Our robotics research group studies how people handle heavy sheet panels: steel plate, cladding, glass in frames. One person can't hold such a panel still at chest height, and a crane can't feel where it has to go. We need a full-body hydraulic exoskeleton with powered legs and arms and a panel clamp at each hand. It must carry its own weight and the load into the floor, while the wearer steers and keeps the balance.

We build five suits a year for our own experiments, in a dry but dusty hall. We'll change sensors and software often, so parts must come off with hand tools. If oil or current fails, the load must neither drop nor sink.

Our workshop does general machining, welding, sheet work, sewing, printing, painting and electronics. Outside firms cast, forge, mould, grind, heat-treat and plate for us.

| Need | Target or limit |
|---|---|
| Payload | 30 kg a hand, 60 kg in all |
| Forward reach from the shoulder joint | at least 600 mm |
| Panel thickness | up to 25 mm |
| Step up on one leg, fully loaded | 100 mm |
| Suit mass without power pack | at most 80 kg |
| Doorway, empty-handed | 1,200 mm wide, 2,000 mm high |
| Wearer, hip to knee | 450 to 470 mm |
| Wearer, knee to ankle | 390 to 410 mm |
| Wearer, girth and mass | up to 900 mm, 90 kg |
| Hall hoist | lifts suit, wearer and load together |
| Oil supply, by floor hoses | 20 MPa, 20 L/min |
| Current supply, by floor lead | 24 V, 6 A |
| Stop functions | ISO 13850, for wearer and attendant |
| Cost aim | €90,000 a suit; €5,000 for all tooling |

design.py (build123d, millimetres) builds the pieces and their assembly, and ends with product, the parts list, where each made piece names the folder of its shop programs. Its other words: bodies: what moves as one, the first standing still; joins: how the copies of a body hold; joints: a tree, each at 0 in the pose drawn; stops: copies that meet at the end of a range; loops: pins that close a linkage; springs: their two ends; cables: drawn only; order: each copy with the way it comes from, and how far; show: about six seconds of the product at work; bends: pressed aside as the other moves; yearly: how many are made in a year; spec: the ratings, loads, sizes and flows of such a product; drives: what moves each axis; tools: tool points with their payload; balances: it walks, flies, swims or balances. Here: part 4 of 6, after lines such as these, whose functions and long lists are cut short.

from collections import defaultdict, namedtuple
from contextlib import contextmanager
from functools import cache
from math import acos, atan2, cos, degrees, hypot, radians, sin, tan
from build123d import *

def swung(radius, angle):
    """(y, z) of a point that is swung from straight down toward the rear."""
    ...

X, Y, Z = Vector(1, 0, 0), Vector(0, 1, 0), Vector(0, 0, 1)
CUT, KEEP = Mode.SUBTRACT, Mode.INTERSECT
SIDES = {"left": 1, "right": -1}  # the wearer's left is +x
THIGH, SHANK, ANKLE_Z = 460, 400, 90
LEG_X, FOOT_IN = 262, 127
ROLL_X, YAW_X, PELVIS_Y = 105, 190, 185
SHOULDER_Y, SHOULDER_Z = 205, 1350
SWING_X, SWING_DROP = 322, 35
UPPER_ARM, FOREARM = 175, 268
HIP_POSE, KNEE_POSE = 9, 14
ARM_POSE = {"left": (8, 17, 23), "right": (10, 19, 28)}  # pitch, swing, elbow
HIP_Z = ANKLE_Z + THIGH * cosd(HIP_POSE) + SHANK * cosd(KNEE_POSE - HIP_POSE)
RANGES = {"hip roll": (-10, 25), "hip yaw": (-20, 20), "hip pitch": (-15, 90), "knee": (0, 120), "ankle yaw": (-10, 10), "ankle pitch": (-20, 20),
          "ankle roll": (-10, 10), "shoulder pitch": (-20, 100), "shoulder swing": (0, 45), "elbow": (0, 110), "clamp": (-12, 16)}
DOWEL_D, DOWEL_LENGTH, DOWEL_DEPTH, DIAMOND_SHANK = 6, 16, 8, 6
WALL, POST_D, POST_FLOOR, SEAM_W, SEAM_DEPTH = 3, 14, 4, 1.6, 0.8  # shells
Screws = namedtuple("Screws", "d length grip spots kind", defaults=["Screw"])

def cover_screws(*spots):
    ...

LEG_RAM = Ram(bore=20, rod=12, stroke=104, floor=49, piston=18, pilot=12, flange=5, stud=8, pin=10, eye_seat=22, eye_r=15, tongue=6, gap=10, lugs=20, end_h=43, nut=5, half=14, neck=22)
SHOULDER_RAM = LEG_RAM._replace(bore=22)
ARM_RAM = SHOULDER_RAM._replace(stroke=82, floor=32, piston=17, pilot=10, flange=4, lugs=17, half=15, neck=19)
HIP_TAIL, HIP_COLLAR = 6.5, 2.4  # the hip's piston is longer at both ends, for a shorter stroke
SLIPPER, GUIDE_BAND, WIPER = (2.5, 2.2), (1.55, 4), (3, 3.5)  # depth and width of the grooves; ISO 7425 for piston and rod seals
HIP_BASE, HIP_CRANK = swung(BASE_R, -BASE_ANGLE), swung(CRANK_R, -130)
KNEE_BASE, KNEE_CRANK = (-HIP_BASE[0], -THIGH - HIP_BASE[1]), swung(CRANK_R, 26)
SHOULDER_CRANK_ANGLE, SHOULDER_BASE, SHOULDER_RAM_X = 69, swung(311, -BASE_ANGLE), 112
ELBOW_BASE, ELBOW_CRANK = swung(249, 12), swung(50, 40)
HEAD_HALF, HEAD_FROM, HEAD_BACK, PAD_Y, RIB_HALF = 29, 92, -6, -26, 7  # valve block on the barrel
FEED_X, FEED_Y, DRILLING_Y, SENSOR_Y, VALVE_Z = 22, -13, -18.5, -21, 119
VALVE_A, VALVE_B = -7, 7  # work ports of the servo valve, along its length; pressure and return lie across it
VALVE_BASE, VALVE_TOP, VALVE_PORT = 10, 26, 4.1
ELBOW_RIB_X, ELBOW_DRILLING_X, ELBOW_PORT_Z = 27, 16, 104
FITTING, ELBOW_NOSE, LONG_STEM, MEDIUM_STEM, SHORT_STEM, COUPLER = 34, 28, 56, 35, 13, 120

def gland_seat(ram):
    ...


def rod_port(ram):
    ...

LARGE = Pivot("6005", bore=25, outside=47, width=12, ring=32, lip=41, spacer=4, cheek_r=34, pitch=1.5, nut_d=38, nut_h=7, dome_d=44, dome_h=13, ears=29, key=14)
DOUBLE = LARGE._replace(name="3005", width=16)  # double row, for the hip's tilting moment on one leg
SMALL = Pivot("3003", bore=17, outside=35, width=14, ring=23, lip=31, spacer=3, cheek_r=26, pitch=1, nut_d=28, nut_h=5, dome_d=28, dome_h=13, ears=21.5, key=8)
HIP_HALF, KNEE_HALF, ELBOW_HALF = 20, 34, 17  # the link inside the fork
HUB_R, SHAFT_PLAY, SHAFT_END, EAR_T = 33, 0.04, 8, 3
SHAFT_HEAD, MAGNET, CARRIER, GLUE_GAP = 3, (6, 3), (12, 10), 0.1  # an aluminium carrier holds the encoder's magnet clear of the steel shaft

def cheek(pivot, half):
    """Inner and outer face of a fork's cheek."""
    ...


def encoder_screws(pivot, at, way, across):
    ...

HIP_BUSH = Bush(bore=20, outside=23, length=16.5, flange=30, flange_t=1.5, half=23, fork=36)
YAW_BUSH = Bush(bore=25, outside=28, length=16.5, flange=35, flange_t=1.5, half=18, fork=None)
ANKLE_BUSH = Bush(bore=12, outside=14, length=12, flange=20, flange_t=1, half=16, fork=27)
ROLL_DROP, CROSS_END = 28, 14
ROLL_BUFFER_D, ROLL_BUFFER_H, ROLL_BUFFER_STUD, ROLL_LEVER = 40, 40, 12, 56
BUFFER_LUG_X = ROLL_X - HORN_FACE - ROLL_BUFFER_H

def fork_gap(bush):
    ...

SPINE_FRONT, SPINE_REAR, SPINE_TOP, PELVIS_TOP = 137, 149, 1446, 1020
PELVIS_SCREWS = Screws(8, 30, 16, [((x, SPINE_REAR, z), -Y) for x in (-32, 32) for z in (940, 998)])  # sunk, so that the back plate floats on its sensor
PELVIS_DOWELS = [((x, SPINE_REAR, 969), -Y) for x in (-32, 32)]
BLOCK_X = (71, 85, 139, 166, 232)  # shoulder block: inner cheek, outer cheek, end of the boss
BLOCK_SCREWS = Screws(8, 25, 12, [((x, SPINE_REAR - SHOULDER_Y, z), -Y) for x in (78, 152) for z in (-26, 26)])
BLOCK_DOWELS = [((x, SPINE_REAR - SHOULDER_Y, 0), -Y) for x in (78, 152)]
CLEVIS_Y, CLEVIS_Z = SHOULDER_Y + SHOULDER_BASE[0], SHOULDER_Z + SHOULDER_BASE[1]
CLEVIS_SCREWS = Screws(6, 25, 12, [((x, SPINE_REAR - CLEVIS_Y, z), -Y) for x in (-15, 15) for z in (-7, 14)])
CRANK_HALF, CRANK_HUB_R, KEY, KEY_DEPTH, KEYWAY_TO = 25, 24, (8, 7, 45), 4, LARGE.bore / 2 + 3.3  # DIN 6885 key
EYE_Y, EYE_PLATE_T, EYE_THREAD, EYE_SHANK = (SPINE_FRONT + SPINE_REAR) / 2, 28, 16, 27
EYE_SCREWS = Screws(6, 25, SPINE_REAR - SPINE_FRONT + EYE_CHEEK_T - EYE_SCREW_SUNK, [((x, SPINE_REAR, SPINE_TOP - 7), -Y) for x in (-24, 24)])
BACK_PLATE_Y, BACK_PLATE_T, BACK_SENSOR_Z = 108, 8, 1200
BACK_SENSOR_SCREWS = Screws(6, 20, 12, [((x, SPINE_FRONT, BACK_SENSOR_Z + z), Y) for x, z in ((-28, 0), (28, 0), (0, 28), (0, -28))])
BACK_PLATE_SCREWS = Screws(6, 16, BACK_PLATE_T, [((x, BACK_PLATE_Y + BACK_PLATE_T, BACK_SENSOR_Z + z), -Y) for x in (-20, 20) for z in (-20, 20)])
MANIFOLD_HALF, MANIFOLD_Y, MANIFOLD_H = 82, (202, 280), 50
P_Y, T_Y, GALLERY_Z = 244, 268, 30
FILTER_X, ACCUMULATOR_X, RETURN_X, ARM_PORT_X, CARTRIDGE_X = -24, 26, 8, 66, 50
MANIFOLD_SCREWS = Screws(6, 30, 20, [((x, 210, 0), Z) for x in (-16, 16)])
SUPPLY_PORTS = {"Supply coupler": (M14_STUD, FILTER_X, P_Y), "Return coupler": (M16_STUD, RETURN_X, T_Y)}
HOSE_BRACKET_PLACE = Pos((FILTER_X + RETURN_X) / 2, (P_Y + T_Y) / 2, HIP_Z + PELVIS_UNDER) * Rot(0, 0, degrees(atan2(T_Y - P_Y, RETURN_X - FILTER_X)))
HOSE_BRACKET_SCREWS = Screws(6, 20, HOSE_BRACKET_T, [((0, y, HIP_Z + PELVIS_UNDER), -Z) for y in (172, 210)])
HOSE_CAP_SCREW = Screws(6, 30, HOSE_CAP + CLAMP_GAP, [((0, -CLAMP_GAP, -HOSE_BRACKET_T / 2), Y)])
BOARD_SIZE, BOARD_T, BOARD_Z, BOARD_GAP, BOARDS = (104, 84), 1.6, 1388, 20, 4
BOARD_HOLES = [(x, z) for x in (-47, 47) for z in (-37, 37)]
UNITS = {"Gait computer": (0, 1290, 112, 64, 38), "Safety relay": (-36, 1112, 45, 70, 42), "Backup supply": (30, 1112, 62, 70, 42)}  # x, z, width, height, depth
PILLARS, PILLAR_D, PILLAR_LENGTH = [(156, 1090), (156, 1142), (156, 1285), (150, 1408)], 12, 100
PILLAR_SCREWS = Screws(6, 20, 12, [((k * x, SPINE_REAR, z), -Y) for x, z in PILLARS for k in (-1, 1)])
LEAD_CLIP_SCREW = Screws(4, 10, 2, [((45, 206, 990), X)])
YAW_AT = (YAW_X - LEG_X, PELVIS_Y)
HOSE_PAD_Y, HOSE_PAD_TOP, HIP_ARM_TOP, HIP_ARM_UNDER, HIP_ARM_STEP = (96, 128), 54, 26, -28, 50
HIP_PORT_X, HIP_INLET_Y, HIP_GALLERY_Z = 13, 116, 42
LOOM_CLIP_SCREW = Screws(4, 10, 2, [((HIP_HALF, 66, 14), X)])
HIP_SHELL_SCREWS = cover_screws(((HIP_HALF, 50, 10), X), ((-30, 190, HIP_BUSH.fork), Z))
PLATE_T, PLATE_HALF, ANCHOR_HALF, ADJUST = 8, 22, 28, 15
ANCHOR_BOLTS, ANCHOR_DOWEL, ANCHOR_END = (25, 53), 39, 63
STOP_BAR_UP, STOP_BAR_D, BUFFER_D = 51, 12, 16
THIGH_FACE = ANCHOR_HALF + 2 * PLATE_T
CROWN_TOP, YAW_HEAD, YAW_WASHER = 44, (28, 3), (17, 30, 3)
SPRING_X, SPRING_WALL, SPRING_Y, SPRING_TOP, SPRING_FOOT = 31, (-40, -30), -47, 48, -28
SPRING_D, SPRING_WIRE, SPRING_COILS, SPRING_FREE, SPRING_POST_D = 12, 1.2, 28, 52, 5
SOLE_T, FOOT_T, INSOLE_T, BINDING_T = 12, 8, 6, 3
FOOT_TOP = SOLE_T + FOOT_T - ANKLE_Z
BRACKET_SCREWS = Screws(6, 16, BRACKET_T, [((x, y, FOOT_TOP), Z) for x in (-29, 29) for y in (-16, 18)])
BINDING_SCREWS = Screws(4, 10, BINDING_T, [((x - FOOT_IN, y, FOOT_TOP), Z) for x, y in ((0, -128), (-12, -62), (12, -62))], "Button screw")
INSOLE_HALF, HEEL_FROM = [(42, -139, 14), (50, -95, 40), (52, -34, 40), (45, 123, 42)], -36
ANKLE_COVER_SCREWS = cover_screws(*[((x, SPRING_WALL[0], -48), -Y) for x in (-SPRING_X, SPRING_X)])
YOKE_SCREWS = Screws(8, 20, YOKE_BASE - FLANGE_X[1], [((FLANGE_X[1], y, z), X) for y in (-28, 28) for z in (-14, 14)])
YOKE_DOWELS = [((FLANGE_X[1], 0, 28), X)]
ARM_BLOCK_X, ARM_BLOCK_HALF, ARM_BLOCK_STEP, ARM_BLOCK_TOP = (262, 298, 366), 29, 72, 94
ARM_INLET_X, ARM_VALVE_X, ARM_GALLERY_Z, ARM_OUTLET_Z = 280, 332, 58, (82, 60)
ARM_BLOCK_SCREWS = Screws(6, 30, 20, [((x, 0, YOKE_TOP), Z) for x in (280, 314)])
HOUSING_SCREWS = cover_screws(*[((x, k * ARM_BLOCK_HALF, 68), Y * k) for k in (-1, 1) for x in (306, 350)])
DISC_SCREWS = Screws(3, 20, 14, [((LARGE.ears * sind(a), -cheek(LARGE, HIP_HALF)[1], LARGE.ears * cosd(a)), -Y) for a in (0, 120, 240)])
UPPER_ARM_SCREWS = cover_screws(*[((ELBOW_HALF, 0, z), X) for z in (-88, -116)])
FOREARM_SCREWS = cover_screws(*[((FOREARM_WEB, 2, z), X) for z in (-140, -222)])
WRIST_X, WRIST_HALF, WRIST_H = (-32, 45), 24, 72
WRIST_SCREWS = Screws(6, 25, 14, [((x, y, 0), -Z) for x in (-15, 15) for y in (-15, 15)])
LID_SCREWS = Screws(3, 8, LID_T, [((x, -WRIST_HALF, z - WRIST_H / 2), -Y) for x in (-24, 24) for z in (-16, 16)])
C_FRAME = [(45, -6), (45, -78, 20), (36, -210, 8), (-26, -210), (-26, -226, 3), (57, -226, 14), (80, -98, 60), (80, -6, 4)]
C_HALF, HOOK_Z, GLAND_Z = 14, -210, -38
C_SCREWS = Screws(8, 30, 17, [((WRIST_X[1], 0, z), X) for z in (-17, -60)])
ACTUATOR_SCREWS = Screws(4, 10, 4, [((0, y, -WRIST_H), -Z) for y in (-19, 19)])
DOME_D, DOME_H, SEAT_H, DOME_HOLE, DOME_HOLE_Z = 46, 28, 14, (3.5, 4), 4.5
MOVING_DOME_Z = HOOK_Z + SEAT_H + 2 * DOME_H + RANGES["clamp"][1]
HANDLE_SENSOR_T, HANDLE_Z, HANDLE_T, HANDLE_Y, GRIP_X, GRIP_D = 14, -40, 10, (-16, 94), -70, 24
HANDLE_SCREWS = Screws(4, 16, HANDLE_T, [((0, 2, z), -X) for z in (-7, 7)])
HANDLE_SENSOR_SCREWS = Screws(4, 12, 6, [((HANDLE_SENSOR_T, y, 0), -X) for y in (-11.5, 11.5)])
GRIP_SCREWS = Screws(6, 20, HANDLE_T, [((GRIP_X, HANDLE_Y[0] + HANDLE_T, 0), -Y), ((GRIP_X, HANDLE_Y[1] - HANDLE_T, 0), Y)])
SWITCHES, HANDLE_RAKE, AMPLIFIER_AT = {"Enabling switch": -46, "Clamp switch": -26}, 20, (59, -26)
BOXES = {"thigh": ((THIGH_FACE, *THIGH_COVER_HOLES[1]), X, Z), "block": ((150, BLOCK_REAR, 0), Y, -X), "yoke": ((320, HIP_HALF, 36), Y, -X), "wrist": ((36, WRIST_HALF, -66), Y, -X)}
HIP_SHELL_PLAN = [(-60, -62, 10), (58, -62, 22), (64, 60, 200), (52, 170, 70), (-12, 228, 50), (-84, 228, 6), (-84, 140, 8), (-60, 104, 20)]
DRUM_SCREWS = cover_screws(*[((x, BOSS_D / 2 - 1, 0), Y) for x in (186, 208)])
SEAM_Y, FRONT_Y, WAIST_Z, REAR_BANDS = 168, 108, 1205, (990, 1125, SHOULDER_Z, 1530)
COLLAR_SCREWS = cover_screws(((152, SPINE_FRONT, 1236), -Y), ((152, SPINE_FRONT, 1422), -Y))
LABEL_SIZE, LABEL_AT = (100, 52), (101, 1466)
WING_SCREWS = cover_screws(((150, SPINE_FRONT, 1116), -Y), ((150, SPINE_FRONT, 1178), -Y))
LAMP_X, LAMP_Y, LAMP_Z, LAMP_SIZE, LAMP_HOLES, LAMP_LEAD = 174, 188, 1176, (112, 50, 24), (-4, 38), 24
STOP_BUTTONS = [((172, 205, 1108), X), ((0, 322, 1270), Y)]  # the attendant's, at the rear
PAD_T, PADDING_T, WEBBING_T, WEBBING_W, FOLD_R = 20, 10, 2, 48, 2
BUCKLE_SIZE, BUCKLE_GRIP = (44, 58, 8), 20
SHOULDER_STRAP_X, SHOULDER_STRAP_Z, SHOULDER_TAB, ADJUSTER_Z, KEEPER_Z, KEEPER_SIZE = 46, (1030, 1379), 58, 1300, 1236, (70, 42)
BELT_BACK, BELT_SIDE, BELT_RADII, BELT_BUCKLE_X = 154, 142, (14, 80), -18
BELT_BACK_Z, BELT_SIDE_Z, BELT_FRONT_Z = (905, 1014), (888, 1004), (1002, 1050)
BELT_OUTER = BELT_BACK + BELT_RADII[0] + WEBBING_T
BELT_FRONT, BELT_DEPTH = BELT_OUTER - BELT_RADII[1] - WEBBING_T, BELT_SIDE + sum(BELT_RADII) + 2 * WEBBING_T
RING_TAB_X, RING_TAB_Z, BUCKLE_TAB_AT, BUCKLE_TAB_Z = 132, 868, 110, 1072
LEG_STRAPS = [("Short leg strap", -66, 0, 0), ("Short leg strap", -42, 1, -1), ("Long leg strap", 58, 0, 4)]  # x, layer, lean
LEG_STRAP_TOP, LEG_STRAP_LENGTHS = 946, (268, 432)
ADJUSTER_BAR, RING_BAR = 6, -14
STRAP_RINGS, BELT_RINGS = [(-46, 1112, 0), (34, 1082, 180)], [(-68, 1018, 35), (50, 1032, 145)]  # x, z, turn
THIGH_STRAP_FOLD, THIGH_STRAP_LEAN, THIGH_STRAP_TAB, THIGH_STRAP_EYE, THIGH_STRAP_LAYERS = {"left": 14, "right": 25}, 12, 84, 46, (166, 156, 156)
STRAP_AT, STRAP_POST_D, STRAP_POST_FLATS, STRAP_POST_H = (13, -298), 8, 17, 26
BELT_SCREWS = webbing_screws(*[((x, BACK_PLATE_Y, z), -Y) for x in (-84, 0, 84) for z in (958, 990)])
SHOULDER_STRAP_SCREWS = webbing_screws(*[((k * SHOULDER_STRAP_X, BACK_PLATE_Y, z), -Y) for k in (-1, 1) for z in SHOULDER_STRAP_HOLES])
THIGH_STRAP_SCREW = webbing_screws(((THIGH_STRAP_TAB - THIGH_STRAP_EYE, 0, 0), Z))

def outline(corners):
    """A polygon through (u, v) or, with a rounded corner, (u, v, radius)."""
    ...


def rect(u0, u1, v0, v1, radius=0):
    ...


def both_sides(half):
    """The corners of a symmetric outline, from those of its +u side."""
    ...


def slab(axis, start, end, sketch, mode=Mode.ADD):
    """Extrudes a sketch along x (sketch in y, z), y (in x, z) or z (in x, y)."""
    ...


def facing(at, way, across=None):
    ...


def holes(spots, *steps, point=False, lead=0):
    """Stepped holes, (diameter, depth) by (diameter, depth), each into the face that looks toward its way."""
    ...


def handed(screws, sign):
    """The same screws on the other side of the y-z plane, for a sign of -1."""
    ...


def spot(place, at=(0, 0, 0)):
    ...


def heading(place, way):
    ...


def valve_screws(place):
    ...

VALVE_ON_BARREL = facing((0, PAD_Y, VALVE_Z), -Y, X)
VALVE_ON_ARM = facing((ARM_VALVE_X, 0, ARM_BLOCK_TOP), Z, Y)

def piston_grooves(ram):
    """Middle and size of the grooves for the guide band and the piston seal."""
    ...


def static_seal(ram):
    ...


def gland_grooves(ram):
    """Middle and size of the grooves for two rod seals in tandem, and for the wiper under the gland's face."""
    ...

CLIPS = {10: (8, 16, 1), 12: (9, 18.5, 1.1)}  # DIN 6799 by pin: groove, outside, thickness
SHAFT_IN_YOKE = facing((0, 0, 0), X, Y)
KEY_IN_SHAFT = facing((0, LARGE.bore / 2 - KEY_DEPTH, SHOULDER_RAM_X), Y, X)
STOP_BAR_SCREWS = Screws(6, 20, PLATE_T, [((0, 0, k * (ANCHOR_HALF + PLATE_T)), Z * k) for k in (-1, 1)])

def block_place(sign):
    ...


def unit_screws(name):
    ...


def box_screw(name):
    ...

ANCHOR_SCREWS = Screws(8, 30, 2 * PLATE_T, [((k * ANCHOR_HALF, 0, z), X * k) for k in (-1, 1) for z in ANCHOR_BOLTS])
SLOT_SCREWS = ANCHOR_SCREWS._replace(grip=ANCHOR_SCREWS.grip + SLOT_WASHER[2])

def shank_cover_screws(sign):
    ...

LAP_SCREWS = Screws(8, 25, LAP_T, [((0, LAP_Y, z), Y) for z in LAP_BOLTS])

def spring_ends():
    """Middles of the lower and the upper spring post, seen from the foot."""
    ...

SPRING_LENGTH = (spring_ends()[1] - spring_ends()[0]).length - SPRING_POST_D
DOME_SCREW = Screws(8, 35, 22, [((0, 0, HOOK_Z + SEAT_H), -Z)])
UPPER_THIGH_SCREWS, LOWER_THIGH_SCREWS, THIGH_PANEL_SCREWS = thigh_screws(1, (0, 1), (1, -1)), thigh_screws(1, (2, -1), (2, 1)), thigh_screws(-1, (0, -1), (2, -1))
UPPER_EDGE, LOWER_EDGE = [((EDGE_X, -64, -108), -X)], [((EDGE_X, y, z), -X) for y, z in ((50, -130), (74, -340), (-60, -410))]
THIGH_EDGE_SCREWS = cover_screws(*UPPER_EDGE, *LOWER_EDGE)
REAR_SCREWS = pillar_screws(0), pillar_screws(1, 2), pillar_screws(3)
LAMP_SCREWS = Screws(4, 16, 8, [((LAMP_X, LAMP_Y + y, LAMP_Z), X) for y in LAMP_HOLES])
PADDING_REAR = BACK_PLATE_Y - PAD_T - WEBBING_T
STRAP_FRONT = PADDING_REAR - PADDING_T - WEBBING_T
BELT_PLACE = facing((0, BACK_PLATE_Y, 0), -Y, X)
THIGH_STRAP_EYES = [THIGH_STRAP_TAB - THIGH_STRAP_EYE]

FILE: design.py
def insole():
    """The heel's zone lies on the foot plate, and the forefoot's on the binding's base."""
    with BuildPart() as part:
        slab("z", 0, INSOLE_T, outline(both_sides(INSOLE_HALF)))
        slab("z", 0, BINDING_T, rect(-60, 60, -150, HEEL_FROM), CUT)
        holes([((x + FOOT_IN, y, INSOLE_T), Z) for (x, y, _), _ in BINDING_SCREWS.spots], (9, INSOLE_T))
    return part.part


# ================================================================ fitting: where each copy lies, on which body, and in what order
PLACES, BODIES, STEPS = defaultdict(list), defaultdict(list), [[]]
JOINS, JOINTS, LOOPS, STOPS, DRIVES, FLOWS, SPRINGS, BENDS, TOOLS = [], [], [], [], [], [], [], [], []
FRAMES = {}
TWO_PORT_UNITS = ("Filter", "Relief valve", "Dump valve")


class Frame(namedtuple("Frame", "body place")):
    """A place on a body."""

    def __mul__(self, place):
        return Frame(self.body, self.place * place)

    def on(self, body):
        return FRAMES.setdefault(body, Frame(body, self.place))._replace(place=self.place)

    def at(self, *point):
        return [round(v, 3) for v in spot(self.place, point or (0, 0, 0))]

    def way(self, way):
        return [round(v, 6) for v in heading(self.place, Vector(way).normalized())]

    def copy(self, piece):
        PLACES[piece].append(self.place)
        BODIES[self.body].append(f"{piece}-{len(PLACES[piece])}")
        return BODIES[self.body][-1]

    def step(self, names, way=None, travel=60, **how):
        STEPS[-1].append({"put": names, **({"from": self.way(way), "travel": travel} if way and STEPS[-1] else {}), **how})

    def fit(self, piece, way=None, travel=60, join=None):
        name = self.copy(piece)
        self.step([name], way, travel)
        if join:
            JOINS.append([name, *join])
        return name

    def seal_in(self, piece, travel):
        """A fitting or a screw-in unit comes with its seals on it."""
        parts = [piece, f"{piece} seal"] + [f"{piece} nose seal"] * (piece in TWO_PORT_UNITS)
        names = [self.copy(part) for part in parts]
        self.step(names, Z, travel)
        return names[0]

    def screw(self, screws, sunk=8):
        by_way = defaultdict(list)
        for at, way in screws.spots:
            by_way[tuple(round(v, 6) for v in way)].append((self * facing(Vector(at) + way * screws.grip, way)).copy(screw_name(screws)))
        for way, names in by_way.items():
            self.step(names, way, 64 if screws.grip == POST_FLOOR == screws.d else screws.length + sunk)

    def pin(self, spots, into, length=DOWEL_LENGTH, relieved=None, depth=DOWEL_DEPTH):
        """relieved: the last pin only clocks; it is a diamond pin that gives along this way."""
        for at, way in spots:
            piece = "Diamond pin" if relieved and at is spots[-1][0] else f"Dowel 6x{length}"
            (self * facing(Vector(at) - way * depth, way, relieved)).fit(piece, Z, 30, (into, "press"))

    @contextmanager
    def group(self, name, way, travel):
        """What is fitted inside is built on the bench, and then brought in as one."""
        STEPS.append([])
        yield
        steps = STEPS.pop()
        STEPS[-1].append({"group": name, "steps": steps})
        self.step([f"@{name}"], way, travel)


def both(**values):
    return {f"{side} {joint.replace('_', ' ')}": value for side in SIDES for joint, value in values.items()}


def screw_name(screws):
    return f"{screws.kind} M{screws.d}x{screws.length}, nylon patch"


def hinge(side, name, parent, child, axis, pose=0, **more):
    low, high = RANGES[name]
    JOINTS.append({"name": f"{side} {name}", "type": "hinge", "on": parent.body, "moves": child.body, "at": child.at(), "axis": child.way(axis), "range": [low - pose, high - pose], **more})


def joint_named(name):
    return next(joint for joint in JOINTS if joint["name"] == name)


def stops(*between):
    STOPS.extend({"joint": JOINTS[-1]["name"], "at": end, "between": list(between)} for end in JOINTS[-1]["range"])


def fit_bearing(pivot, seat, turning, housing):
    """seat: the outer face of the seat, z outward."""
    seat = seat * Pos(0, 0, -pivot.width)
    rings = [seat.copy(f"Bearing {pivot.name} outer ring"), seat.on(turning).copy(f"Bearing {pivot.name} inner ring")]
    seat.step(rings, Z, 30)
    JOINS.append([rings[0], housing, "press"])


def fit_encoder(pivot, face, turning, shaft):
    end = face.on(turning) * Pos(0, 0, SHAFT_END)
    carrier = end.fit("Magnet carrier", Z, 15, (shaft, "glue"))
    (end * Pos(0, 0, -MAGNET[1])).fit("Encoder magnet", Z, 15, (carrier, "glue"))
    face.fit("Elbow encoder" if pivot is SMALL else "Encoder", Z, 25)
    face.screw(encoder_screws(pivot, (0, 0, 0), Z, X))


def fit_pivot(pivot, half, axis, turning, cheeks, shaft_piece):
    """axis: on the fork, z toward the encoder. The lock nut clamps inner rings, spacers and the inner link on the shaft."""
    face = cheek(pivot, half)[1]
    for end, housing in zip((axis, axis * Rot(180, 0, 0)), cheeks):
        (end.on(turning) * Pos(0, 0, half)).fit("Elbow spacer" if pivot is SMALL else "Spacer", Z, 30)
        fit_bearing(pivot, end * Pos(0, 0, face), turning, housing)
    shaft = axis.on(turning).fit(shaft_piece, Z, 2 * face + 12)
    (axis.on(turning) * Rot(180, 0, 0) * Pos(0, 0, face)).fit(f"Lock nut M{pivot.bore}", Z, 20)
    fit_encoder(pivot, axis * Pos(0, 0, face), turning, shaft)


def fit_bushes(bush, axis, housing):
    for end in (axis, axis * Rot(180, 0, 0)):
        (end * Pos(0, 0, bush.half)).fit(f"Flanged bush {bush.bore}", Z, 25, (housing, "press"))


def fit_pin(piece, size, half, axis):
    pin = axis.fit(piece, Z, 2 * half + 8)
    (axis * Pos(0, 0, -half - 0.22 - CLIPS[size][2])).fit(f"E clip {CLIPS[size][0]}", -X, 14, (pin, "snap"))


def fit_hip_pin(axis):
    axis.fit("Hip pin", Z, 90)
    (axis * Pos(0, 0, -HIP_BUSH.fork - SMALL.nut_h)).fit(f"Lock nut M{SMALL.bore}", -Z, 15)


def fit_valve(face, pressure_side):
    """The valve's own pressure port lies toward +x. Its pattern fits both ways round, so it is turned to meet the pressure gallery."""
    face = face * Rot(0, 0, 90 - 90 * pressure_side)
    valve = face.fit("Servo valve", Z, 30)
    face.screw(valve_screws(Location()))
    (face * Pos(0, 0, VALVE_TOP - 3)).fit("Valve plug", Z, 10, (valve, "press"))


def fit_box(side, name, frame):
    at, way, along = (Vector(SIDES[side] * x, y, z) for x, y, z in BOXES[name])
    box = FRAMES[f"{side} {name} box"] = frame * facing(at, way, along)
    box.fit("Thigh junction box" if name == "thigh" else "Junction box", Z, 20)
    box.screw(box_screw(name)._replace(spots=[((0, 0, 0), Z)]))


def ram_frames(name, ram, base, base_at, crank, crank_at, turn):
    """Barrel and rod end of a cylinder between two pins, with its joints. turn: 180 brings the valve block to the other side."""
    start, end = Vector(base.at(0, *base_at)), Vector(crank.at(0, *crank_at))
    barrel = Frame(base.body, facing(start, end - start, heading(base.place, X)) * Rot(0, 0, turn)).on(f"{name} barrel")
    eye = (barrel * Pos(0, 0, (end - start).length)).on(f"{name} rod")
    joint = joint_named(name)
    swings, stays = (end, start) if crank.body == joint["moves"] else (start, end)
    strokes = [(Vector(joint["at"]) + (swings - Vector(joint["at"])).rotate(Axis((0, 0, 0), joint["axis"]), angle) - stays).length - (end - start).length for angle in joint["range"]]
    JOINTS.append({"name": f"{name} cylinder", "type": "hinge", "on": base.body, "moves": barrel.body, "at": barrel.at(), "axis": base.way(X)})
    JOINTS.append({"name": f"{name} stroke", "type": "slide", "on": barrel.body, "moves": eye.body, "at": barrel.at(0, 0, gland_seat(ram)), "axis": barrel.way(Z),
                   "range": sorted(round(stroke, 2) for stroke in strokes)})
    LOOPS.append({"between": [eye.body, crank.body], "at": eye.at(), "axis": base.way(X)})
    return barrel, eye


CYLINDERS = {"hip pitch": (LEG_RAM, "Barrel", "Gland", "Hip piston", "Piston rod"), "knee": (LEG_RAM, "Barrel", "Gland", "Knee piston", "Piston rod"),
             "shoulder pitch": (SHOULDER_RAM, "Shoulder barrel", "Gland", "Shoulder piston", "Piston rod"), "elbow": (ARM_RAM, "Elbow barrel", "Elbow gland", "Elbow piston", "Elbow piston rod")}
# What the valve block takes at its rod end and at its base, and on which side of it the pressure gallery lies on the wearer's left
VALVE_BLOCKS = {"hip pitch": ("Hose fitting", "Hose fitting", -1), "knee": ("Medium elbow fitting", "Plug M8", -1), "shoulder pitch": ("Hose fitting", "Elbow fitting", 1)}


def build_cylinder(side, joint, barrel, eye, speed):
    """Piston and gland go in with thread lock. The rod end is set so that the piston bottoms at the end of the joint's range."""
    name, (ram, barrel_piece, gland_piece, piston_piece, rod_piece) = f"{side} {joint}", CYLINDERS[joint]
    bottomed = ram.floor + ram.piston + HIP_TAIL * (joint == "hip pitch")
    top, rod = barrel * Pos(0, 0, gland_seat(ram)), barrel.on(eye.body) * Pos(0, 0, bottomed - joint_named(f"{name} stroke")["range"][0])
    tube = barrel.fit(barrel_piece)
    (barrel * facing((0, 0, 0), X)).fit(f"Spherical bearing {ram.pin}", Z, 30, (tube, "press"))
    with barrel.group(f"{name} piston", Z, 180):
        head = rod.fit(piston_piece)
        for (z, _), piece in zip(piston_grooves(ram), ("guide band", "piston seal")):  # the band is slit, and the seal is stretched over a cone
            seal = (rod * Pos(0, 0, z)).fit(f"{'Leg' if ram is LEG_RAM else 'Arm'} {piece}", Z, 25)
        rod.fit(rod_piece, Z, 35)
    with barrel.group(f"{name} gland", Z, 180):
        top.fit(gland_piece)
        (top * Pos(0, 0, static_seal(ram))).fit("Gland seal", -Z, 15)
        for z, size in gland_grooves(ram):
            (top * Pos(0, 0, z)).fit("Rod wiper" if size is WIPER else "Rod seal", Z, 20)
    (eye * Pos(0, 0, -ram.end_h - ram.nut)).fit(f"Jam nut M{ram.pin}", Z, 30)
    (eye * facing((0, 0, 0), X, Y)).fit(f"Rod end {ram.pin}", Y, 30)
    if joint in VALVE_BLOCKS:
        *ends, pressure_side = VALVE_BLOCKS[joint]
        for at, way in (((0, DRILLING_Y, gland_seat(ram)), Z), ((0, DRILLING_Y, ram.neck), -Z), ((0, PAD_Y, rod_port(ram)), -Y), ((0, PAD_Y, ram.floor - 1), -Y)):
            (barrel * facing(at, way)).fit("Plug M6", Z, 10)
        for piece, way, z in zip(ends, (Z, -Z), (gland_seat(ram), HEAD_FROM)):
            for x in (-FEED_X, FEED_X):
                mouth = barrel * facing((x, FEED_Y, z), way, Y if ram is LEG_RAM else -Y)
                if piece == "Plug M8":
                    mouth.fit(piece, Z, 15)
                else:
                    mouth.seal_in(piece, 15)
        for k, along in ((1, VALVE_B), (-1, VALVE_A)):
            (barrel * facing((k * HEAD_HALF, SENSOR_Y, VALVE_Z + along), X * k, Y * k)).fit("Pressure sensor", Z, 15)
        fit_valve(barrel * VALVE_ON_BARREL, pressure_side * SIDES[side])
    else:
        for at, way in (((ELBOW_DRILLING_X, 0, ram.neck), -Z), ((ELBOW_RIB_X, 0, ram.floor - 1), X)):
            (barrel * facing(at, way)).fit("Plug M6", Z, 10)
    mouths = [(0, PAD_Y + 1, VALVE_Z + v) for v in (VALVE_A, VALVE_B)] if joint in VALVE_BLOCKS else [(ELBOW_RIB_X - 6, 0, z) for z in (ELBOW_PORT_Z, rod_port(ram))]
    for mouth, chamber in zip(mouths, ((0, 0, ram.floor), (0, (ram.bore + ram.rod) / 4, rod_port(ram)))):
        FLOWS.append({"of": "hydraulic oil", "bar": 10 * PRESSURE, "in": barrel.at(*mouth), "out": barrel.at(*chamber), "bore": 2.5})
    joint_named(name)["holds_by"] = [seal, tube]
    area = 0.785 * ram.bore**2
    lost = max(PRESSURE / 5, VALVE_DROP * (area * speed / VALVE_FLOW)**2 + 1)  # in valve, hoses and seals at rated speed
    DRIVES.append({"joint": f"{name} stroke", "by": [tube, head], "rated": round((PRESSURE - lost) * area, -2), "peak": round(PRESSURE * area, -2), "speed": speed})


PRESSURE, VALVE_DROP, VALVE_FLOW = 20, 7, 7e6 / 60  # MPa; the valve passes 7 L/min at 7 MPa
ALONG_X = facing((0, 0, 0), X, Y)
BACK = Frame("back", Location()).on("back")

def fit_leg(side, sign):
    name, out = side.capitalize(), X * sign
    turn = Rot(0, 0, 90 - 90 * sign)
    knuckle = (BACK * Pos(sign * ROLL_X, PELVIS_Y, HIP_Z) * turn).on(f"{side} hip knuckle")
    hip = (BACK * Pos(sign * LEG_X, 0, HIP_Z)).on(f"{side} hip")
    yaw = hip * Pos(sign * YAW_AT[0], YAW_AT[1], 0)
    thigh = (hip * Rot(-HIP_POSE, 0, 0)).on(f"{side} thigh")
    knee = thigh * Pos(0, 0, -THIGH)
    shank = (knee * Rot(KNEE_POSE, 0, 0)).on(f"{side} shank")
    post = shank * Pos(0, 0, -SHANK)
    fork = post.on(f"{side} ankle fork")
    cross = (post * Rot(HIP_POSE - KNEE_POSE, 0, 0)).on(f"{side} ankle cross")
    foot = cross.on(f"{side} foot")
    foot_up = {**both(shoulder_pitch=45), f"{side} hip pitch": 30, f"{side} knee": 55}
    by_wearer = {"holds_by": "hand", "after": foot_up}

    lug = BACK * facing((sign * BUFFER_LUG_X, PELVIS_Y, HIP_Z - ROLL_LEVER), out)
    lug.step([lug.copy("Roll buffer stud"), buffer := lug.copy("Roll buffer")], Z, 20)
    with knuckle.group(f"{side} knuckle", X, 70):
        link = knuckle.fit("Hip knuckle")
        fit_bushes(HIP_BUSH, knuckle * facing((0, 0, 0), Y), link)
        fit_bushes(HIP_BUSH, yaw.on(knuckle.body), link)
    fit_hip_pin(BACK * facing(knuckle.at(), Y))
    hinge(side, "hip roll", BACK, knuckle, -Y, holds_by="hand", after={**foot_up, f"{'right' if sign > 0 else 'left'} hip roll": 12})
    stops(link, "Pelvis-1")
    BENDS.append([buffer, link])
    arm = hip.fit(f"{name} hip arm", out, 70)
    fit_hip_pin(yaw)
    hinge(side, "hip yaw", knuckle, yaw, Z * sign, **by_wearer | {"after": {**foot_up, f"{side} hip roll": 10}})
    stops(link, arm)
    for k in (-1, 1):
        (hip * facing((k * HIP_PORT_X, HOSE_PAD_Y[0], HIP_GALLERY_Z), -Y, Z)).seal_in("Hose fitting", 10)
    (hip * facing(*handed(LOOM_CLIP_SCREW, sign).spots[0], Z)).fit("Loom clamp", Z, 20)
    hip.screw(handed(LOOM_CLIP_SCREW, sign))

    hinge(side, "hip pitch", hip, thigh, -X, HIP_POSE, after={f"{side} shoulder pitch": 70, f"{side} knee": 55})
    hinge(side, "knee", thigh, shank, X, KNEE_POSE, after={f"{side} shoulder pitch": 45, f"{side} hip pitch": 30})
    rams = {"hip pitch": (ram_frames(f"{side} hip pitch", LEG_RAM, thigh, HIP_BASE, hip, HIP_CRANK, 0), thigh * Pos(0, 0, HIP_BASE[1]) * Rot(180, 0, 0), 150),
            "knee": (ram_frames(f"{side} knee", LEG_RAM, thigh, KNEE_BASE, shank, KNEE_CRANK, 0), thigh * Pos(0, 0, KNEE_BASE[1]), 300)}
    with thigh.group(f"{side} thigh", (0, -1, -0.4), 130):
        for joint, ((barrel, eye), anchor, speed) in rams.items():
            with anchor.group(f"{side} {joint} drive", Y, 80):
                build_cylinder(side, joint, barrel, eye, speed)
                block_name = anchor.fit("Cylinder anchor", Z, 40)
                fit_pin("Clevis pin", LEG_RAM.pin, LEG_RAM.lugs, anchor * facing((0, KNEE_BASE[0], 0), X, -Y))
                anchor.pin([((k * ANCHOR_HALF, 0, ANCHOR_DOWEL), X * k) for k in (-1, 1)], block_name, 24)
        faces = (turn, turn * Rot(0, 0, 180))
        upper = [(thigh * face).fit("Upper thigh plate", X, 50) for face in faces]
        bar = knee * Pos(0, 0, STOP_BAR_UP) * ALONG_X
        lower = [(knee * faces[0]).fit("Lower thigh plate", X, 50)]
        stop = bar.fit("Knee stop bar", -Z * sign, 40)
        (bar * Pos(0, 0, -HIP_HALF - 2)).fit("Knee buffer", -Z * sign, 70, (stop, "glue"))
        lower.append((knee * faces[1]).fit("Lower thigh plate", X, 50))
        hip_anchor, knee_anchor = (anchor for _, anchor, _ in rams.values())
        for at, way in ANCHOR_SCREWS.spots:
            (hip_anchor * facing(Vector(at) + way * ANCHOR_SCREWS.grip, way)).fit("Washer M8", Z, 15)
        hip_anchor.screw(SLOT_SCREWS)
        knee_anchor.screw(ANCHOR_SCREWS)
        bar.screw(STOP_BAR_SCREWS)
    fit_pivot(DOUBLE, HIP_HALF, thigh * facing((0, 0, 0), out, Y), hip.body, upper, "Hip shaft")
    fit_pin("Clevis pin", LEG_RAM.pin, LEG_RAM.lugs, hip * Pos(0, *HIP_CRANK) * ALONG_X)
    shank.fit("Shank link", (0, -1, -0.5), 120)
    fit_pivot(LARGE, KNEE_HALF, knee * facing((0, 0, 0), out, Y), shank.body, lower, "Knee shaft")
    fit_pin("Clevis pin", LEG_RAM.pin, LEG_RAM.lugs, shank * facing((0, *KNEE_CRANK), X, -Y))
    fit_box(side, "thigh", thigh)

    with post.group(f"{side} ankle", Y, 90):
        seat = post.fit("Ankle post")
        fit_bushes(YAW_BUSH, post * Pos(0, 0, CROWN_TOP + fork_gap(YAW_BUSH)), seat)
        with fork.group(f"{side} ankle fork", -Z, 75):
            crown = fork.fit("Ankle fork")
            fork.fit("Ankle yaw pin", -Z, 110, (crown, "press"))
        shoulder = fork * Pos(0, 0, CROWN_TOP + 2 * fork_gap(YAW_BUSH))
        shoulder.fit("Washer M16", Z, 15)
        (shoulder * Pos(0, 0, YAW_WASHER[2])).fit(f"Lock nut M{SMALL.bore}", Z, 15)
        with fork.group(f"{side} cross", -Z, 50):
            spider = cross.fit("Ankle cross")
            fit_bushes(ANKLE_BUSH, cross * ALONG_X, spider)
            fit_bushes(ANKLE_BUSH, cross * facing((0, 0, -ROLL_DROP), Y), spider)
        fit_pin("Ankle pin", ANKLE_BUSH.bore, ANKLE_BUSH.fork, fork * facing((0, 0, 0), out, Y))
    post.screw(LAP_SCREWS)
    hinge(side, "ankle yaw", shank, fork, Z * sign, **by_wearer)
    stops(crown, seat)
    hinge(side, "ankle pitch", fork, cross, -X, KNEE_POSE - HIP_POSE, **by_wearer)
    stops(spider, crown)
    tread = foot * Pos(-sign * FOOT_IN, 0, FOOT_TOP)
    with foot.group(f"{side} foot", -Z, 60):
        plate = (foot * Pos(0, 0, FOOT_TOP - FOOT_T / 2) * Rot(0, 90 - 90 * sign, 0)).fit("Foot plate")
        (foot * Pos(0, 0, SOLE_T / 2 - ANKLE_Z) * Rot(0, 90 - 90 * sign, 0)).fit("Sole", -Z * sign, 30, (plate, "glue"))
        bracket = foot.fit("Ankle bracket", Z, 40)
        foot.screw(BRACKET_SCREWS)
        tread.step([tread.copy("Toe binding"), (tread * Pos(0, -50, 0) * Rot(0, 0, 90 + 90 * sign) * Pos(0, 50, 0)).copy("Instep strap"), (tread * Pos(0, -37.7, 16) * Rot(32, 0, 0)).copy("Heel strap")], Z, 60)
        foot.screw(handed(BINDING_SCREWS, sign))
        tread.step([mat := tread.copy("Sole pressure sensor")], path=[[0, 0, 3], [0, 280, 0]])
        JOINS.append([mat, plate, "glue"])
    fit_pin("Ankle pin", ANKLE_BUSH.bore, ANKLE_BUSH.fork, foot * facing((0, 0, -ROLL_DROP), -Y, X))
    hinge(side, "ankle roll", cross, foot * Pos(0, 0, -ROLL_DROP), -Y * sign, **by_wearer)
    stops(spider, bracket)
    low, high = spring_ends()
    rise = (high - low).normalized()
    for x in (-SPRING_X, SPRING_X):
        (foot * facing((x, SPRING_WALL[0], SPRING_FOOT), -Y)).fit("Spring post", Z, 20)
        (fork * facing((x, SPRING_WALL[0], SPRING_TOP), -Y)).fit("Spring post", Z, 20)
        coil = foot * facing(low + X * x + rise * SPRING_POST_D / 2, rise)
        SPRINGS.append({"copy": coil.fit("Ankle spring", heading(facing((0, 0, 0), rise).inverse(), X * x), 16), "from": [foot.body, coil.at()], "to": [fork.body, coil.at(0, 0, SPRING_LENGTH)]})


def fit_inserts(frame, spots, shell):
    for at, way in spots:
        (frame * facing(at, way)).fit("Insert M4", Z, 14, (shell, "press"))  # knurled, and melted in with a hot tip


def screw_webbing(frame, screws):
    frame.step([(frame * facing(Vector(at) + way * WEBBING_T, way)).copy("Washer M6") for at, way in screws.spots], screws.spots[0][1], 15)
    frame.screw(screws)


def fit_buckle(end, webbing, way=X):
    """end: a strap's end, with x running on from it."""
    return (end * Pos(BUCKLE_SIZE[0] / 2 - BUCKLE_GRIP, 0, 0)).fit("Buckle", way, 30, (webbing, "clamp"))


def fit_thigh_panel(side, sign, travel):
    thigh, inward = FRAMES[f"{side} thigh"], -X * sign
    post = thigh * facing((-sign * THIGH_FACE, -STRAP_AT[0], STRAP_AT[1]), inward, (0, *swung(1, THIGH_STRAP_LEAN)))
    post.fit("Strap post", Z, 20)
    thigh.fit(f"{side.capitalize()} thigh panel", inward, travel)
    return post * Pos(-THIGH_STRAP_EYES[0], 0, STRAP_POST_H)


def cover_leg(side, sign):
    name, out = side.capitalize(), X * sign
    hip, thigh, shank, foot = (FRAMES[f"{side} {body}"] for body in ("hip", "thigh", "shank", "foot"))
    for frame, piece, way, travel, screws in ((foot, "ankle cover", -Y, 110, ANKLE_COVER_SCREWS), (thigh, "lower thigh shell", out, 150, LOWER_THIGH_SCREWS),
                                              (thigh, "upper thigh shell", -Y, 140, UPPER_THIGH_SCREWS), (thigh, "thigh panel", -out, 40, THIGH_PANEL_SCREWS),
                                              (shank, "shank shell", out, 150, shank_cover_screws(1)), (shank, "shank panel", -out, 50, shank_cover_screws(-1)),
                                              (hip, "hip shell", Z, 120, HIP_SHELL_SCREWS)):
        if piece == "thigh panel":
            strap_start = fit_thigh_panel(side, sign, travel)
            frame.screw(handed(THIGH_EDGE_SCREWS, sign))
        elif frame is thigh:
            with frame.group(f"{side} {piece}", way, travel):
                fit_inserts(frame, handed(cover_screws(*(UPPER_EDGE if "upper" in piece else LOWER_EDGE)), sign).spots, frame.fit(f"{name} {piece}"))
        else:
            frame.fit(f"{name} {piece}", way, travel)
        frame.screw(handed(screws, sign))
    with strap_start.group(f"{side} thigh strap", Z, 20):
        fit_buckle(strap_start * Rot(0, 0, 180), strap_start.fit(f"{name} thigh strap"))
    screw_webbing(strap_start, THIGH_STRAP_SCREW)
    (x0, y0, _), (x1, y1, _) = HIP_SHELL_PLAN[6:8]
    (hip * facing((sign * (x0 + x1) / 2, (y0 + y1) / 2, 4), (sign * (y1 - y0), x0 - x1, 0), (sign * (x1 - x0), y1 - y0, 0))).fit("Hip pad", Z, 15, (f"{name} hip shell-1", "glue"))
    for k in (-1, 1):
        hip_inlet(side, k).seal_in("Long elbow fitting", 30)


def hip_inlet(side, k):
    sign = SIDES[side]
    return FRAMES[f"{side} hip"] * facing((sign * k * HIP_PORT_X, HIP_INLET_Y, HOSE_PAD_TOP), Z, (-sign * (0.2 + 0.14 * k), 0.94, 0))


def elbow_inlet(side, k):
    return FRAMES[f"{side} elbow barrel"] * facing((ELBOW_RIB_X, 0, (ELBOW_PORT_Z, rod_port(ARM_RAM))[k]), X, (0, -SIDES[side] * (0.55, 0.3)[k], 0.87))


def fit_shoulder(side, sign):
    pitch = ARM_POSE[side][0]
    seat = BACK * block_place(sign)
    shoulder = (BACK * Pos(0, SHOULDER_Y, SHOULDER_Z) * Rot(-pitch, 0, 0)).on(f"{side} shoulder")
    crank = shoulder * Pos(sign * SHOULDER_RAM_X, 0, 0) * Rot(-SHOULDER_CRANK_ANGLE, 0, 0)
    clevis = BACK * Pos(sign * SHOULDER_RAM_X, CLEVIS_Y, CLEVIS_Z)
    axle = shoulder * Rot(0, 0, 90 - 90 * sign) * SHAFT_IN_YOKE
    hinge(side, "shoulder pitch", BACK, shoulder * Pos(sign * BLOCK_X[4], 0, 0), -X, pitch)
    barrel, eye = ram_frames(f"{side} shoulder pitch", SHOULDER_RAM, clevis, (0, 0), crank, KNEE_CRANK, 180)
    with BACK.group(f"{side} shoulder drive", Y, 120):
        housing = seat.fit("Shoulder block")
        seat.pin(BLOCK_DOWELS, housing, relieved=X)
        with BACK.group(f"{side} shoulder cylinder", -Z, 90):
            build_cylinder(side, "shoulder pitch", barrel, eye, 90)
            lever = crank.fit("Shoulder crank", -Y, 40)
            fit_pin("Clevis pin", LEG_RAM.pin, LEG_RAM.lugs, crank * facing((0, *KNEE_CRANK), X * sign, Z))
            clevis.fit("Shoulder clevis", -Y, 40)
            fit_pin("Clevis pin", LEG_RAM.pin, LEG_RAM.lugs, clevis * facing((0, 0, 0), X * sign, -Y))
        with axle.group(f"{side} shoulder axle", Z, 190):
            shaft = axle.fit("Shoulder shaft")
            (shoulder * Rot(0, 0, 90 - 90 * sign)).pin(YOKE_DOWELS, shaft, relieved=Z, depth=DIAMOND_SHANK)
            fit_bearing(LARGE, seat * facing((BLOCK_X[4] - LARGE.width, 0, 0), -X), shoulder.body, housing)
            (axle * Pos(0, 0, SHOULDER_RAM_X + CRANK_HALF)).fit("Shoulder sleeve", -Z, 170)
            (axle * KEY_IN_SHAFT).fit("Key", Z, 15, (shaft, "press"))  # tapped into its seat, where the crank shuts it in
        inner = seat * facing((BLOCK_X[0], 0, 0), -X, Y)
        (inner.on(shoulder.body) * Pos(0, 0, -LARGE.width - LARGE.spacer)).fit("Spacer", Z, 40)
        fit_bearing(LARGE, inner, shoulder.body, housing)
        inner.on(shoulder.body).fit(f"Lock nut M{LARGE.bore}", Z, 20)
        STOPS.append({"joint": f"{side} shoulder pitch", "at": RANGES["shoulder pitch"][0] - pitch, "between": [lever, housing]})
        fit_encoder(LARGE, inner, shoulder.body, shaft)
    seat.screw(BLOCK_SCREWS)
    clevis.screw(CLEVIS_SCREWS)
    fit_box(side, "block", BACK * Pos(0, SHOULDER_Y, SHOULDER_Z))


def fit_arm(side, sign):
    _, swing, flex = ARM_POSE[side]
    turn = Rot(0, 0, 90 - 90 * sign)
    yoke = FRAMES[f"{side} shoulder"] * turn
    arm = (FRAMES[f"{side} shoulder"] * Pos(sign * SWING_X, 0, -SWING_DROP) * Rot(0, -sign * swing, 0)).on(f"{side} upper arm")
    elbow = arm * Pos(0, 0, -UPPER_ARM)
    forearm = (elbow * Rot(-flex, 0, 0)).on(f"{side} forearm")
    wrist = forearm * Pos(0, 0, -FOREARM) * turn
    jaw = (wrist * Pos(0, 0, MOVING_DOME_Z)).on(f"{side} jaw")
    handle = FRAMES[f"{side} handle"] = forearm * Pos(sign * (WRIST_X[0] - HANDLE_SENSOR_T), 0, HANDLE_Z - FOREARM) * Rot(-HANDLE_RAKE, 0, 0) * Rot(0, 90 - 90 * sign, 0)

    tongue = yoke.fit("Shoulder yoke", X, 30)
    yoke.screw(YOKE_SCREWS)
    with yoke.group(f"{side} arm manifold", Z, 40):
        yoke.fit("Arm manifold")
        for y in (-FEED_X, FEED_X):
            (yoke * facing((ARM_BLOCK_X[0], y, ARM_GALLERY_Z), -X)).fit("Plug M6", Z, 10)
    yoke.screw(ARM_BLOCK_SCREWS)
    fit_valve(yoke * VALVE_ON_ARM, -sign)
    fit_box(side, "yoke", FRAMES[f"{side} shoulder"])
    washers = [(yoke * facing((SWING_X, k * HIP_HALF, -SWING_DROP), Y * k)).fit("Friction washer", Z, 30, (tongue, "glue")) for k in (-1, 1)]  # they damp the swing
    link = arm.fit("Upper arm", -Z, 90)
    fit_pivot(LARGE, HIP_HALF, arm * facing((0, 0, 0), -Y, X), yoke.body, (link, link), "Pivot shaft")
    hinge(side, "shoulder swing", yoke, arm, -Y * sign, swing, holds_by=[washers[0], link], after={f"{side} shoulder pitch": 45})
    stops(link, tongue)
    hinge(side, "elbow", arm, forearm, -X, flex, after={f"{side} shoulder pitch": 45, f"{side} shoulder swing": 5})
    barrel, eye = ram_frames(f"{side} elbow", ARM_RAM, forearm, ELBOW_BASE, elbow, ELBOW_CRANK, 90 - 90 * sign)
    bone = forearm.fit("Forearm", (0, -1, -1), 80)
    fit_pivot(SMALL, ELBOW_HALF, forearm * facing((0, 0, 0), -X * sign, Y), arm.body, (bone, bone), "Elbow shaft")
    cap = forearm * facing((sign * cheek(SMALL, ELBOW_HALF)[1], 0, 0), X * sign, Y)
    cap.fit("Elbow cap", Z, 20)
    cap.screw(encoder_screws(SMALL, (0, 0, 0), Z, X))
    with forearm.group(f"{side} elbow cylinder", Y, 50):
        build_cylinder(side, "elbow", barrel, eye, 70)
    for frame, at in ((forearm, ELBOW_BASE), (elbow, ELBOW_CRANK)):
        fit_pin("Elbow clevis pin", ARM_RAM.pin, ARM_RAM.lugs, frame * facing((0, *at), X * sign, -Y))

    with wrist.group(f"{side} wrist", -Z, 30):
        wrist.fit("Wrist block")
        handle.fit("Handle force sensor", -X, 20)
        handle.screw(HANDLE_SENSOR_SCREWS, sunk=HANDLE_SENSOR_T)
        handle.fit("Handle frame", -X, 20)
        handle.screw(HANDLE_SCREWS)
        for piece, x in SWITCHES.items():
            (handle * facing((x, HANDLE_Y[0], 0), -Y)).fit(piece, Z, 25)
        (handle * facing((GRIP_X, HANDLE_Y[0] + HANDLE_T, 0), Y, X)).fit("Grip", -X, 30)
        handle.screw(GRIP_SCREWS)
    wrist.screw(WRIST_SCREWS)
    actuator = [wrist.copy("Clamp actuator"), jaw.copy("Clamp actuator rod")]
    wrist.step(actuator, -Z, 80)
    wrist.screw(ACTUATOR_SCREWS)
    (jaw * Rot(180, 0, 0)).fit("Jaw dome", Z, 25)
    JOINTS.append({"name": f"{side} clamp", "type": "slide", "on": forearm.body, "moves": jaw.body, "at": jaw.at(), "axis": jaw.way(-Z), "range": list(RANGES["clamp"])})
    DRIVES.append({"joint": f"{side} clamp", "by": actuator, "rated": 1500, "peak": 2000, "speed": 5, "brake": True})
    with wrist.group(f"{side} hook", X, 40):
        hook = wrist.fit("C frame")
        (wrist * Pos(0, 0, HOOK_Z)).fit("Dome seat", Z, 20)
        (wrist * Pos(0, 0, HOOK_Z + SEAT_H)).fit("Jaw dome", Z, 20)
        wrist.screw(DOME_SCREW)
        (wrist * facing((C_FRAME[-1][0], 0, GLAND_Z), X)).fit("Cable gland", Z, 20)
    wrist.screw(C_SCREWS)
    TOOLS.append({"on": hook, "at": wrist.at(0, 0, HOOK_Z), "payload_kg": 30})
    for lid in (wrist, wrist * Rot(0, 0, 180)):
        lid.fit("Wrist lid", -Y, 20)
        lid.screw(LID_SCREWS)
    (forearm * facing((sign * AMPLIFIER_AT[0], -C_HALF, AMPLIFIER_AT[1] - FOREARM), -Y, X)).fit("Sensor amplifier", Z, 15, (hook, "glue"))
    fit_box(side, "wrist", forearm * Pos(0, 0, -FOREARM))

    for y in (-FEED_X, FEED_X):
        (yoke * facing((ARM_INLET_X, y, ARM_BLOCK_STEP), Z)).seal_in("Long hose fitting", 20)
    for z in ARM_OUTLET_Z:
        (yoke * facing((ARM_BLOCK_X[2], 0, z), X)).seal_in("Long hose fitting", 30)
    yoke.fit("Shoulder housing A", -Y, 70)
    yoke.fit("Shoulder housing B", Y, 70)
    yoke.screw(HOUSING_SCREWS)
    for half in (arm, arm * Rot(0, 0, 180)):
        half.fit("Upper arm shell", X, 45)
        half.screw(UPPER_ARM_SCREWS)
        half.fit("Disc cover", -Y, 70)
        half.screw(DISC_SCREWS)
    for hand, k in SIDES.items():
        forearm.fit(f"{hand.capitalize()} forearm shell", X * k, 35)
        forearm.screw(handed(FOREARM_SCREWS, k))
    for k in (0, 1):
        elbow_inlet(side, k).seal_in("Long elbow fitting", 20)


MANIFOLD = BACK * Pos(0, 0, PELVIS_TOP)


def arm_outlet(sign, y):
    return MANIFOLD * facing((sign * ARM_PORT_X, y, MANIFOLD_H), Z, X * sign)


def board_frame(k):
    return BACK * facing((0, SPINE_REAR + 10 + k * (BOARD_GAP + BOARD_T), BOARD_Z), Y, X)


def fit_back():
    BACK.fit("Spine")
    with BACK.group("pelvis", Y, 40):
        pelvis = (BACK * Pos(0, PELVIS_Y, HIP_Z)).fit("Pelvis")
        BACK.pin(PELVIS_DOWELS, pelvis, relieved=X)
    BACK.screw(PELVIS_SCREWS)
    (BACK * facing(*LEAD_CLIP_SCREW.spots[0], Z)).fit("Cable clamp", Z, 20)
    BACK.screw(LEAD_CLIP_SCREW)
    (BACK * Pos(0, EYE_Y, SPINE_TOP)).fit("Eye plate", Z, 20)
    BACK.screw(EYE_SCREWS)
    (BACK * Pos(0, EYE_Y, SPINE_TOP + EYE_PLATE_T)).fit("Lifting eye", Z, 30)
    BACK.fit("Back force sensor", -Y, 20)
    BACK.screw(BACK_SENSOR_SCREWS)
    for side, sign in SIDES.items():
        fit_shoulder(side, sign)
    for name in UNITS:
        BACK.fit(name, Y, 120)
        BACK.screw(unit_screws(name))
    for k in range(BOARDS):
        board, length = board_frame(k), BOARD_GAP if k else 10
        board.step([(board * Pos(x, y, -length)).copy(f"Standoff M3x{length}") for x, y in BOARD_HOLES], Z, 20)
        board.fit("Servo board", Z, 100)
    board.screw(Screws(3, 8, BOARD_T, [((x, y, 0), Z) for x, y in BOARD_HOLES]))
    with MANIFOLD.group("oil supply", Y, 130):
        MANIFOLD.fit("Main manifold")
        for piece, x in (("Relief valve", -CARTRIDGE_X), ("Dump valve", CARTRIDGE_X)):
            (MANIFOLD * facing((x, MANIFOLD_Y[0], GALLERY_Z), -Y)).seal_in(piece, 65)
        for sign in SIDES.values():
            for y in (P_Y, T_Y):
                (MANIFOLD * facing((sign * MANIFOLD_HALF, y, GALLERY_Z), X * sign)).seal_in("Hose fitting", 15)
                arm_outlet(sign, y).seal_in("Elbow fitting" if y == P_Y else "Medium elbow fitting", 20)
    MANIFOLD.screw(MANIFOLD_SCREWS, sunk=MANIFOLD_H)
    for piece, x in (("Filter", FILTER_X), ("Accumulator", ACCUMULATOR_X)):
        (MANIFOLD * Pos(x, P_Y, MANIFOLD_H)).seal_in(piece, 40)
    for piece, (_, x, y) in SUPPLY_PORTS.items():  # screwed, and of two sizes: they can't be swapped, and the return can't shut itself
        (MANIFOLD * facing((x, y, 0), -Z, X)).seal_in(piece, 20)
    bracket = BACK * HOSE_BRACKET_PLACE
    bracket.fit("Hose bracket", -Z, 70)
    BACK.screw(HOSE_BRACKET_SCREWS)
    bracket.fit("Hose cap", Y, 20)
    bracket.screw(HOSE_CAP_SCREW)
    BACK.step([(BACK * facing((k * x, SPINE_REAR, z), Y)).copy("Cover pillar") for x, z in PILLARS for k in (-1, 1)], Y, 20)
    BACK.screw(PILLAR_SCREWS)


def fit_stop_button(at, way):
    (BACK * facing(at, way)).fit("Emergency stop button", Z, 40)
    (BACK * facing(Vector(at) - way * WALL, -way)).fit("Button nut", Z, 25)


def cover_back():
    for side, sign in SIDES.items():
        for piece, screws in (("waist shell", WING_SCREWS), ("collar shell", COLLAR_SCREWS)):
            shell = BACK.fit(f"{side.capitalize()} {piece}", -Y, 70)
            BACK.screw(handed(screws, sign))
        (BACK * Pos(sign * LABEL_AT[0], FRONT_Y, LABEL_AT[1])).fit("Label plate", -Y, 10, (shell, "glue"))
    for k, band in enumerate(("Lower", "Middle", "Upper")):
        with BACK.group(f"{band.lower()} rear cover", Y, 170):
            cover = BACK.fit(f"{band} rear cover")
            if k < len(STOP_BUTTONS):
                fit_stop_button(*STOP_BUTTONS[k])
            if band == "Middle":
                fit_inserts(BACK, LAMP_SCREWS.spots + handed(LAMP_SCREWS, -1).spots, cover)
        BACK.screw(REAR_SCREWS[k])
    for side, sign in SIDES.items():
        (BACK * Pos(sign * LAMP_X, LAMP_Y, LAMP_Z) * Rot(0, 90 - 90 * sign, 0)).fit("Lamp", X, 20)
        BACK.screw(handed(LAMP_SCREWS, sign))
        drum = BACK * Pos(0, SHOULDER_Y, SHOULDER_Z)
        drum.fit(f"{side.capitalize()} drum cover", Z, 150)
        drum.screw(handed(DRUM_SCREWS, sign))


def fit_ring(piece, frame, bar, on):
    """Each ring comes on a short loop of webbing, which is sewn down."""
    loop = (frame * Pos(0, 0, bar)).copy(f"{piece} loop")
    frame.step([(frame * Pos(0, -1, 0)).copy(piece), loop], -Y, 20)
    JOINS.append([loop, on, "sew"])


def fit_harness():
    plate = BACK.fit("Back plate", -Y, 60)
    BACK.screw(BACK_PLATE_SCREWS)
    face, girdle = BACK * Pos(0, BACK_PLATE_Y, 0), BACK * BELT_PLACE
    face.fit("Back pad", -Y, 30, (plate, "glue"))
    with BACK.group("belt", -Y, 120):
        front = (girdle * Pos(BELT_BUCKLE_X, sum(BELT_FRONT_Z) / 2, BELT_DEPTH - WEBBING_T)).fit("Buckle")
        under = belt = girdle.copy("Waist belt")
        girdle.step([belt], in_place="threaded")
        JOINS.append([front, belt, "clamp"])
        for sign in SIDES.values():
            fit_buckle(girdle * facing((sign * (BELT_OUTER - WEBBING_T), BUCKLE_TAB_Z, BELT_RADII[0] + WEBBING_T + BUCKLE_TAB_AT), X * sign, Y), belt)
            fit_ring("Hip D ring", face * Pos(sign * RING_TAB_X, -WEBBING_T, RING_TAB_Z), 0, belt)
        for piece, x, layer, lean in LEG_STRAPS:
            under = (face * Pos(x, -(layer + 1) * WEBBING_T, LEG_STRAP_TOP) * Rot(0, lean, 0)).fit(piece, -Y, 20, (under if layer else belt, "sew"))
        for x, z, turn in BELT_RINGS:
            fit_ring("D ring", face * Pos(x, -BELT_DEPTH, z) * Rot(0, turn, 0), RING_BAR, belt)
    screw_webbing(BACK, BELT_SCREWS)
    (face * Pos(0, -WEBBING_T, 0)).fit("Belt pad", -Y, 30, (belt, "glue"))
    straps = {sign: (face * facing((sign * SHOULDER_STRAP_X, 0, SHOULDER_STRAP_Z[1] - SHOULDER_TAB), -Y, Z)).fit("Shoulder strap", Z, 50) for sign in SIDES.values()}
    screw_webbing(BACK, SHOULDER_STRAP_SCREWS)
    for sign, webbing in straps.items():
        front = BACK * Pos(sign * SHOULDER_STRAP_X, STRAP_FRONT, 0)
        (BACK * Pos(sign * SHOULDER_STRAP_X, PADDING_REAR, 0)).fit("Shoulder pad", X * sign, 70, (webbing, "glue"))
        (front * Pos(0, 0, KEEPER_Z)).fit("Strap keeper", -Y, 20, (webbing, "sew"))
        fit_ring("Strap adjuster", front * Pos(0, 0, ADJUSTER_Z), ADJUSTER_BAR, webbing)
    for x, z, turn in STRAP_RINGS:
        fit_ring("D ring", BACK * Pos(x, STRAP_FRONT, z) * Rot(0, turn, 0), RING_BAR, straps[1 if x > 0 else -1])


fit_back()
for side, sign in SIDES.items():
    fit_leg(side, sign)
    cover_leg(side, sign)
cover_back()
for side, sign in SIDES.items():
    fit_arm(side, sign)
fit_harness()


# ================================================================ hoses and wiring
CABLES = []
FLOOR_HOSE, HOSE, FLOOR_LEAD, LOOM, LEAD, WIRE = 16, 8, 7, 5, 4, 2.5  # outside diameters; the limbs' hose is aramid-braided thermoplastic DN4 for 300 bar, least radius 25


def cable(side, d, start, end, **way):
    """From one terminal to another (z points out of each), through points on the bodies that it passes, given as for the left side."""
    frame = lambda body: BACK if body == "back" else FRAMES[f"{side} {body.replace('_', ' ')}"]
    stations = [start, *[frame(body) * Pos(SIDES[side] * x, y, z) for body, points in way.items() for x, y, z in points], end]
    legs = [(b.place.position - a.place.position).normalized() for a, b in zip(stations, stations[1:])]
    headings = [start.way(Z), *[BACK.way(a + b) for a, b in zip(legs, legs[1:])], end.way(-Z)]
    CABLES.append({"d": d, "finish": "black rubber", "through": [[station.body, station.at(), ahead] for station, ahead in zip(stations, headings)]})


def nose(elbow, stem=LONG_STEM):
    return elbow * facing((ELBOW_NOSE, 0, stem), X)


def barrel_feed(barrel, k, end):
    return barrel * facing((k * FEED_X, FEED_Y, (gland_seat(LEG_RAM) if end > 0 else HEAD_FROM) + end * FITTING), Z * end)


def valve_plug(face, k):
    return face * facing((k * 10, 0, VALVE_TOP + 1.6), X * k)


def sensor_plug(barrel, k):
    return barrel * facing((k * (HEAD_HALF + 5.5), SENSOR_Y, VALVE_Z + (VALVE_B if k > 0 else VALVE_A) + 60), Z)


def encoder_plug(pivot, frame, at, out, way):
    return frame * facing(Vector(at) + out * 7 + way * pivot.dome_d / 2, way)


def unit_plug(name, across, up):
    x, z, _, _, depth = UNITS[name]
    return BACK * facing((x + across, SPINE_REAR + depth, z + up), Y)
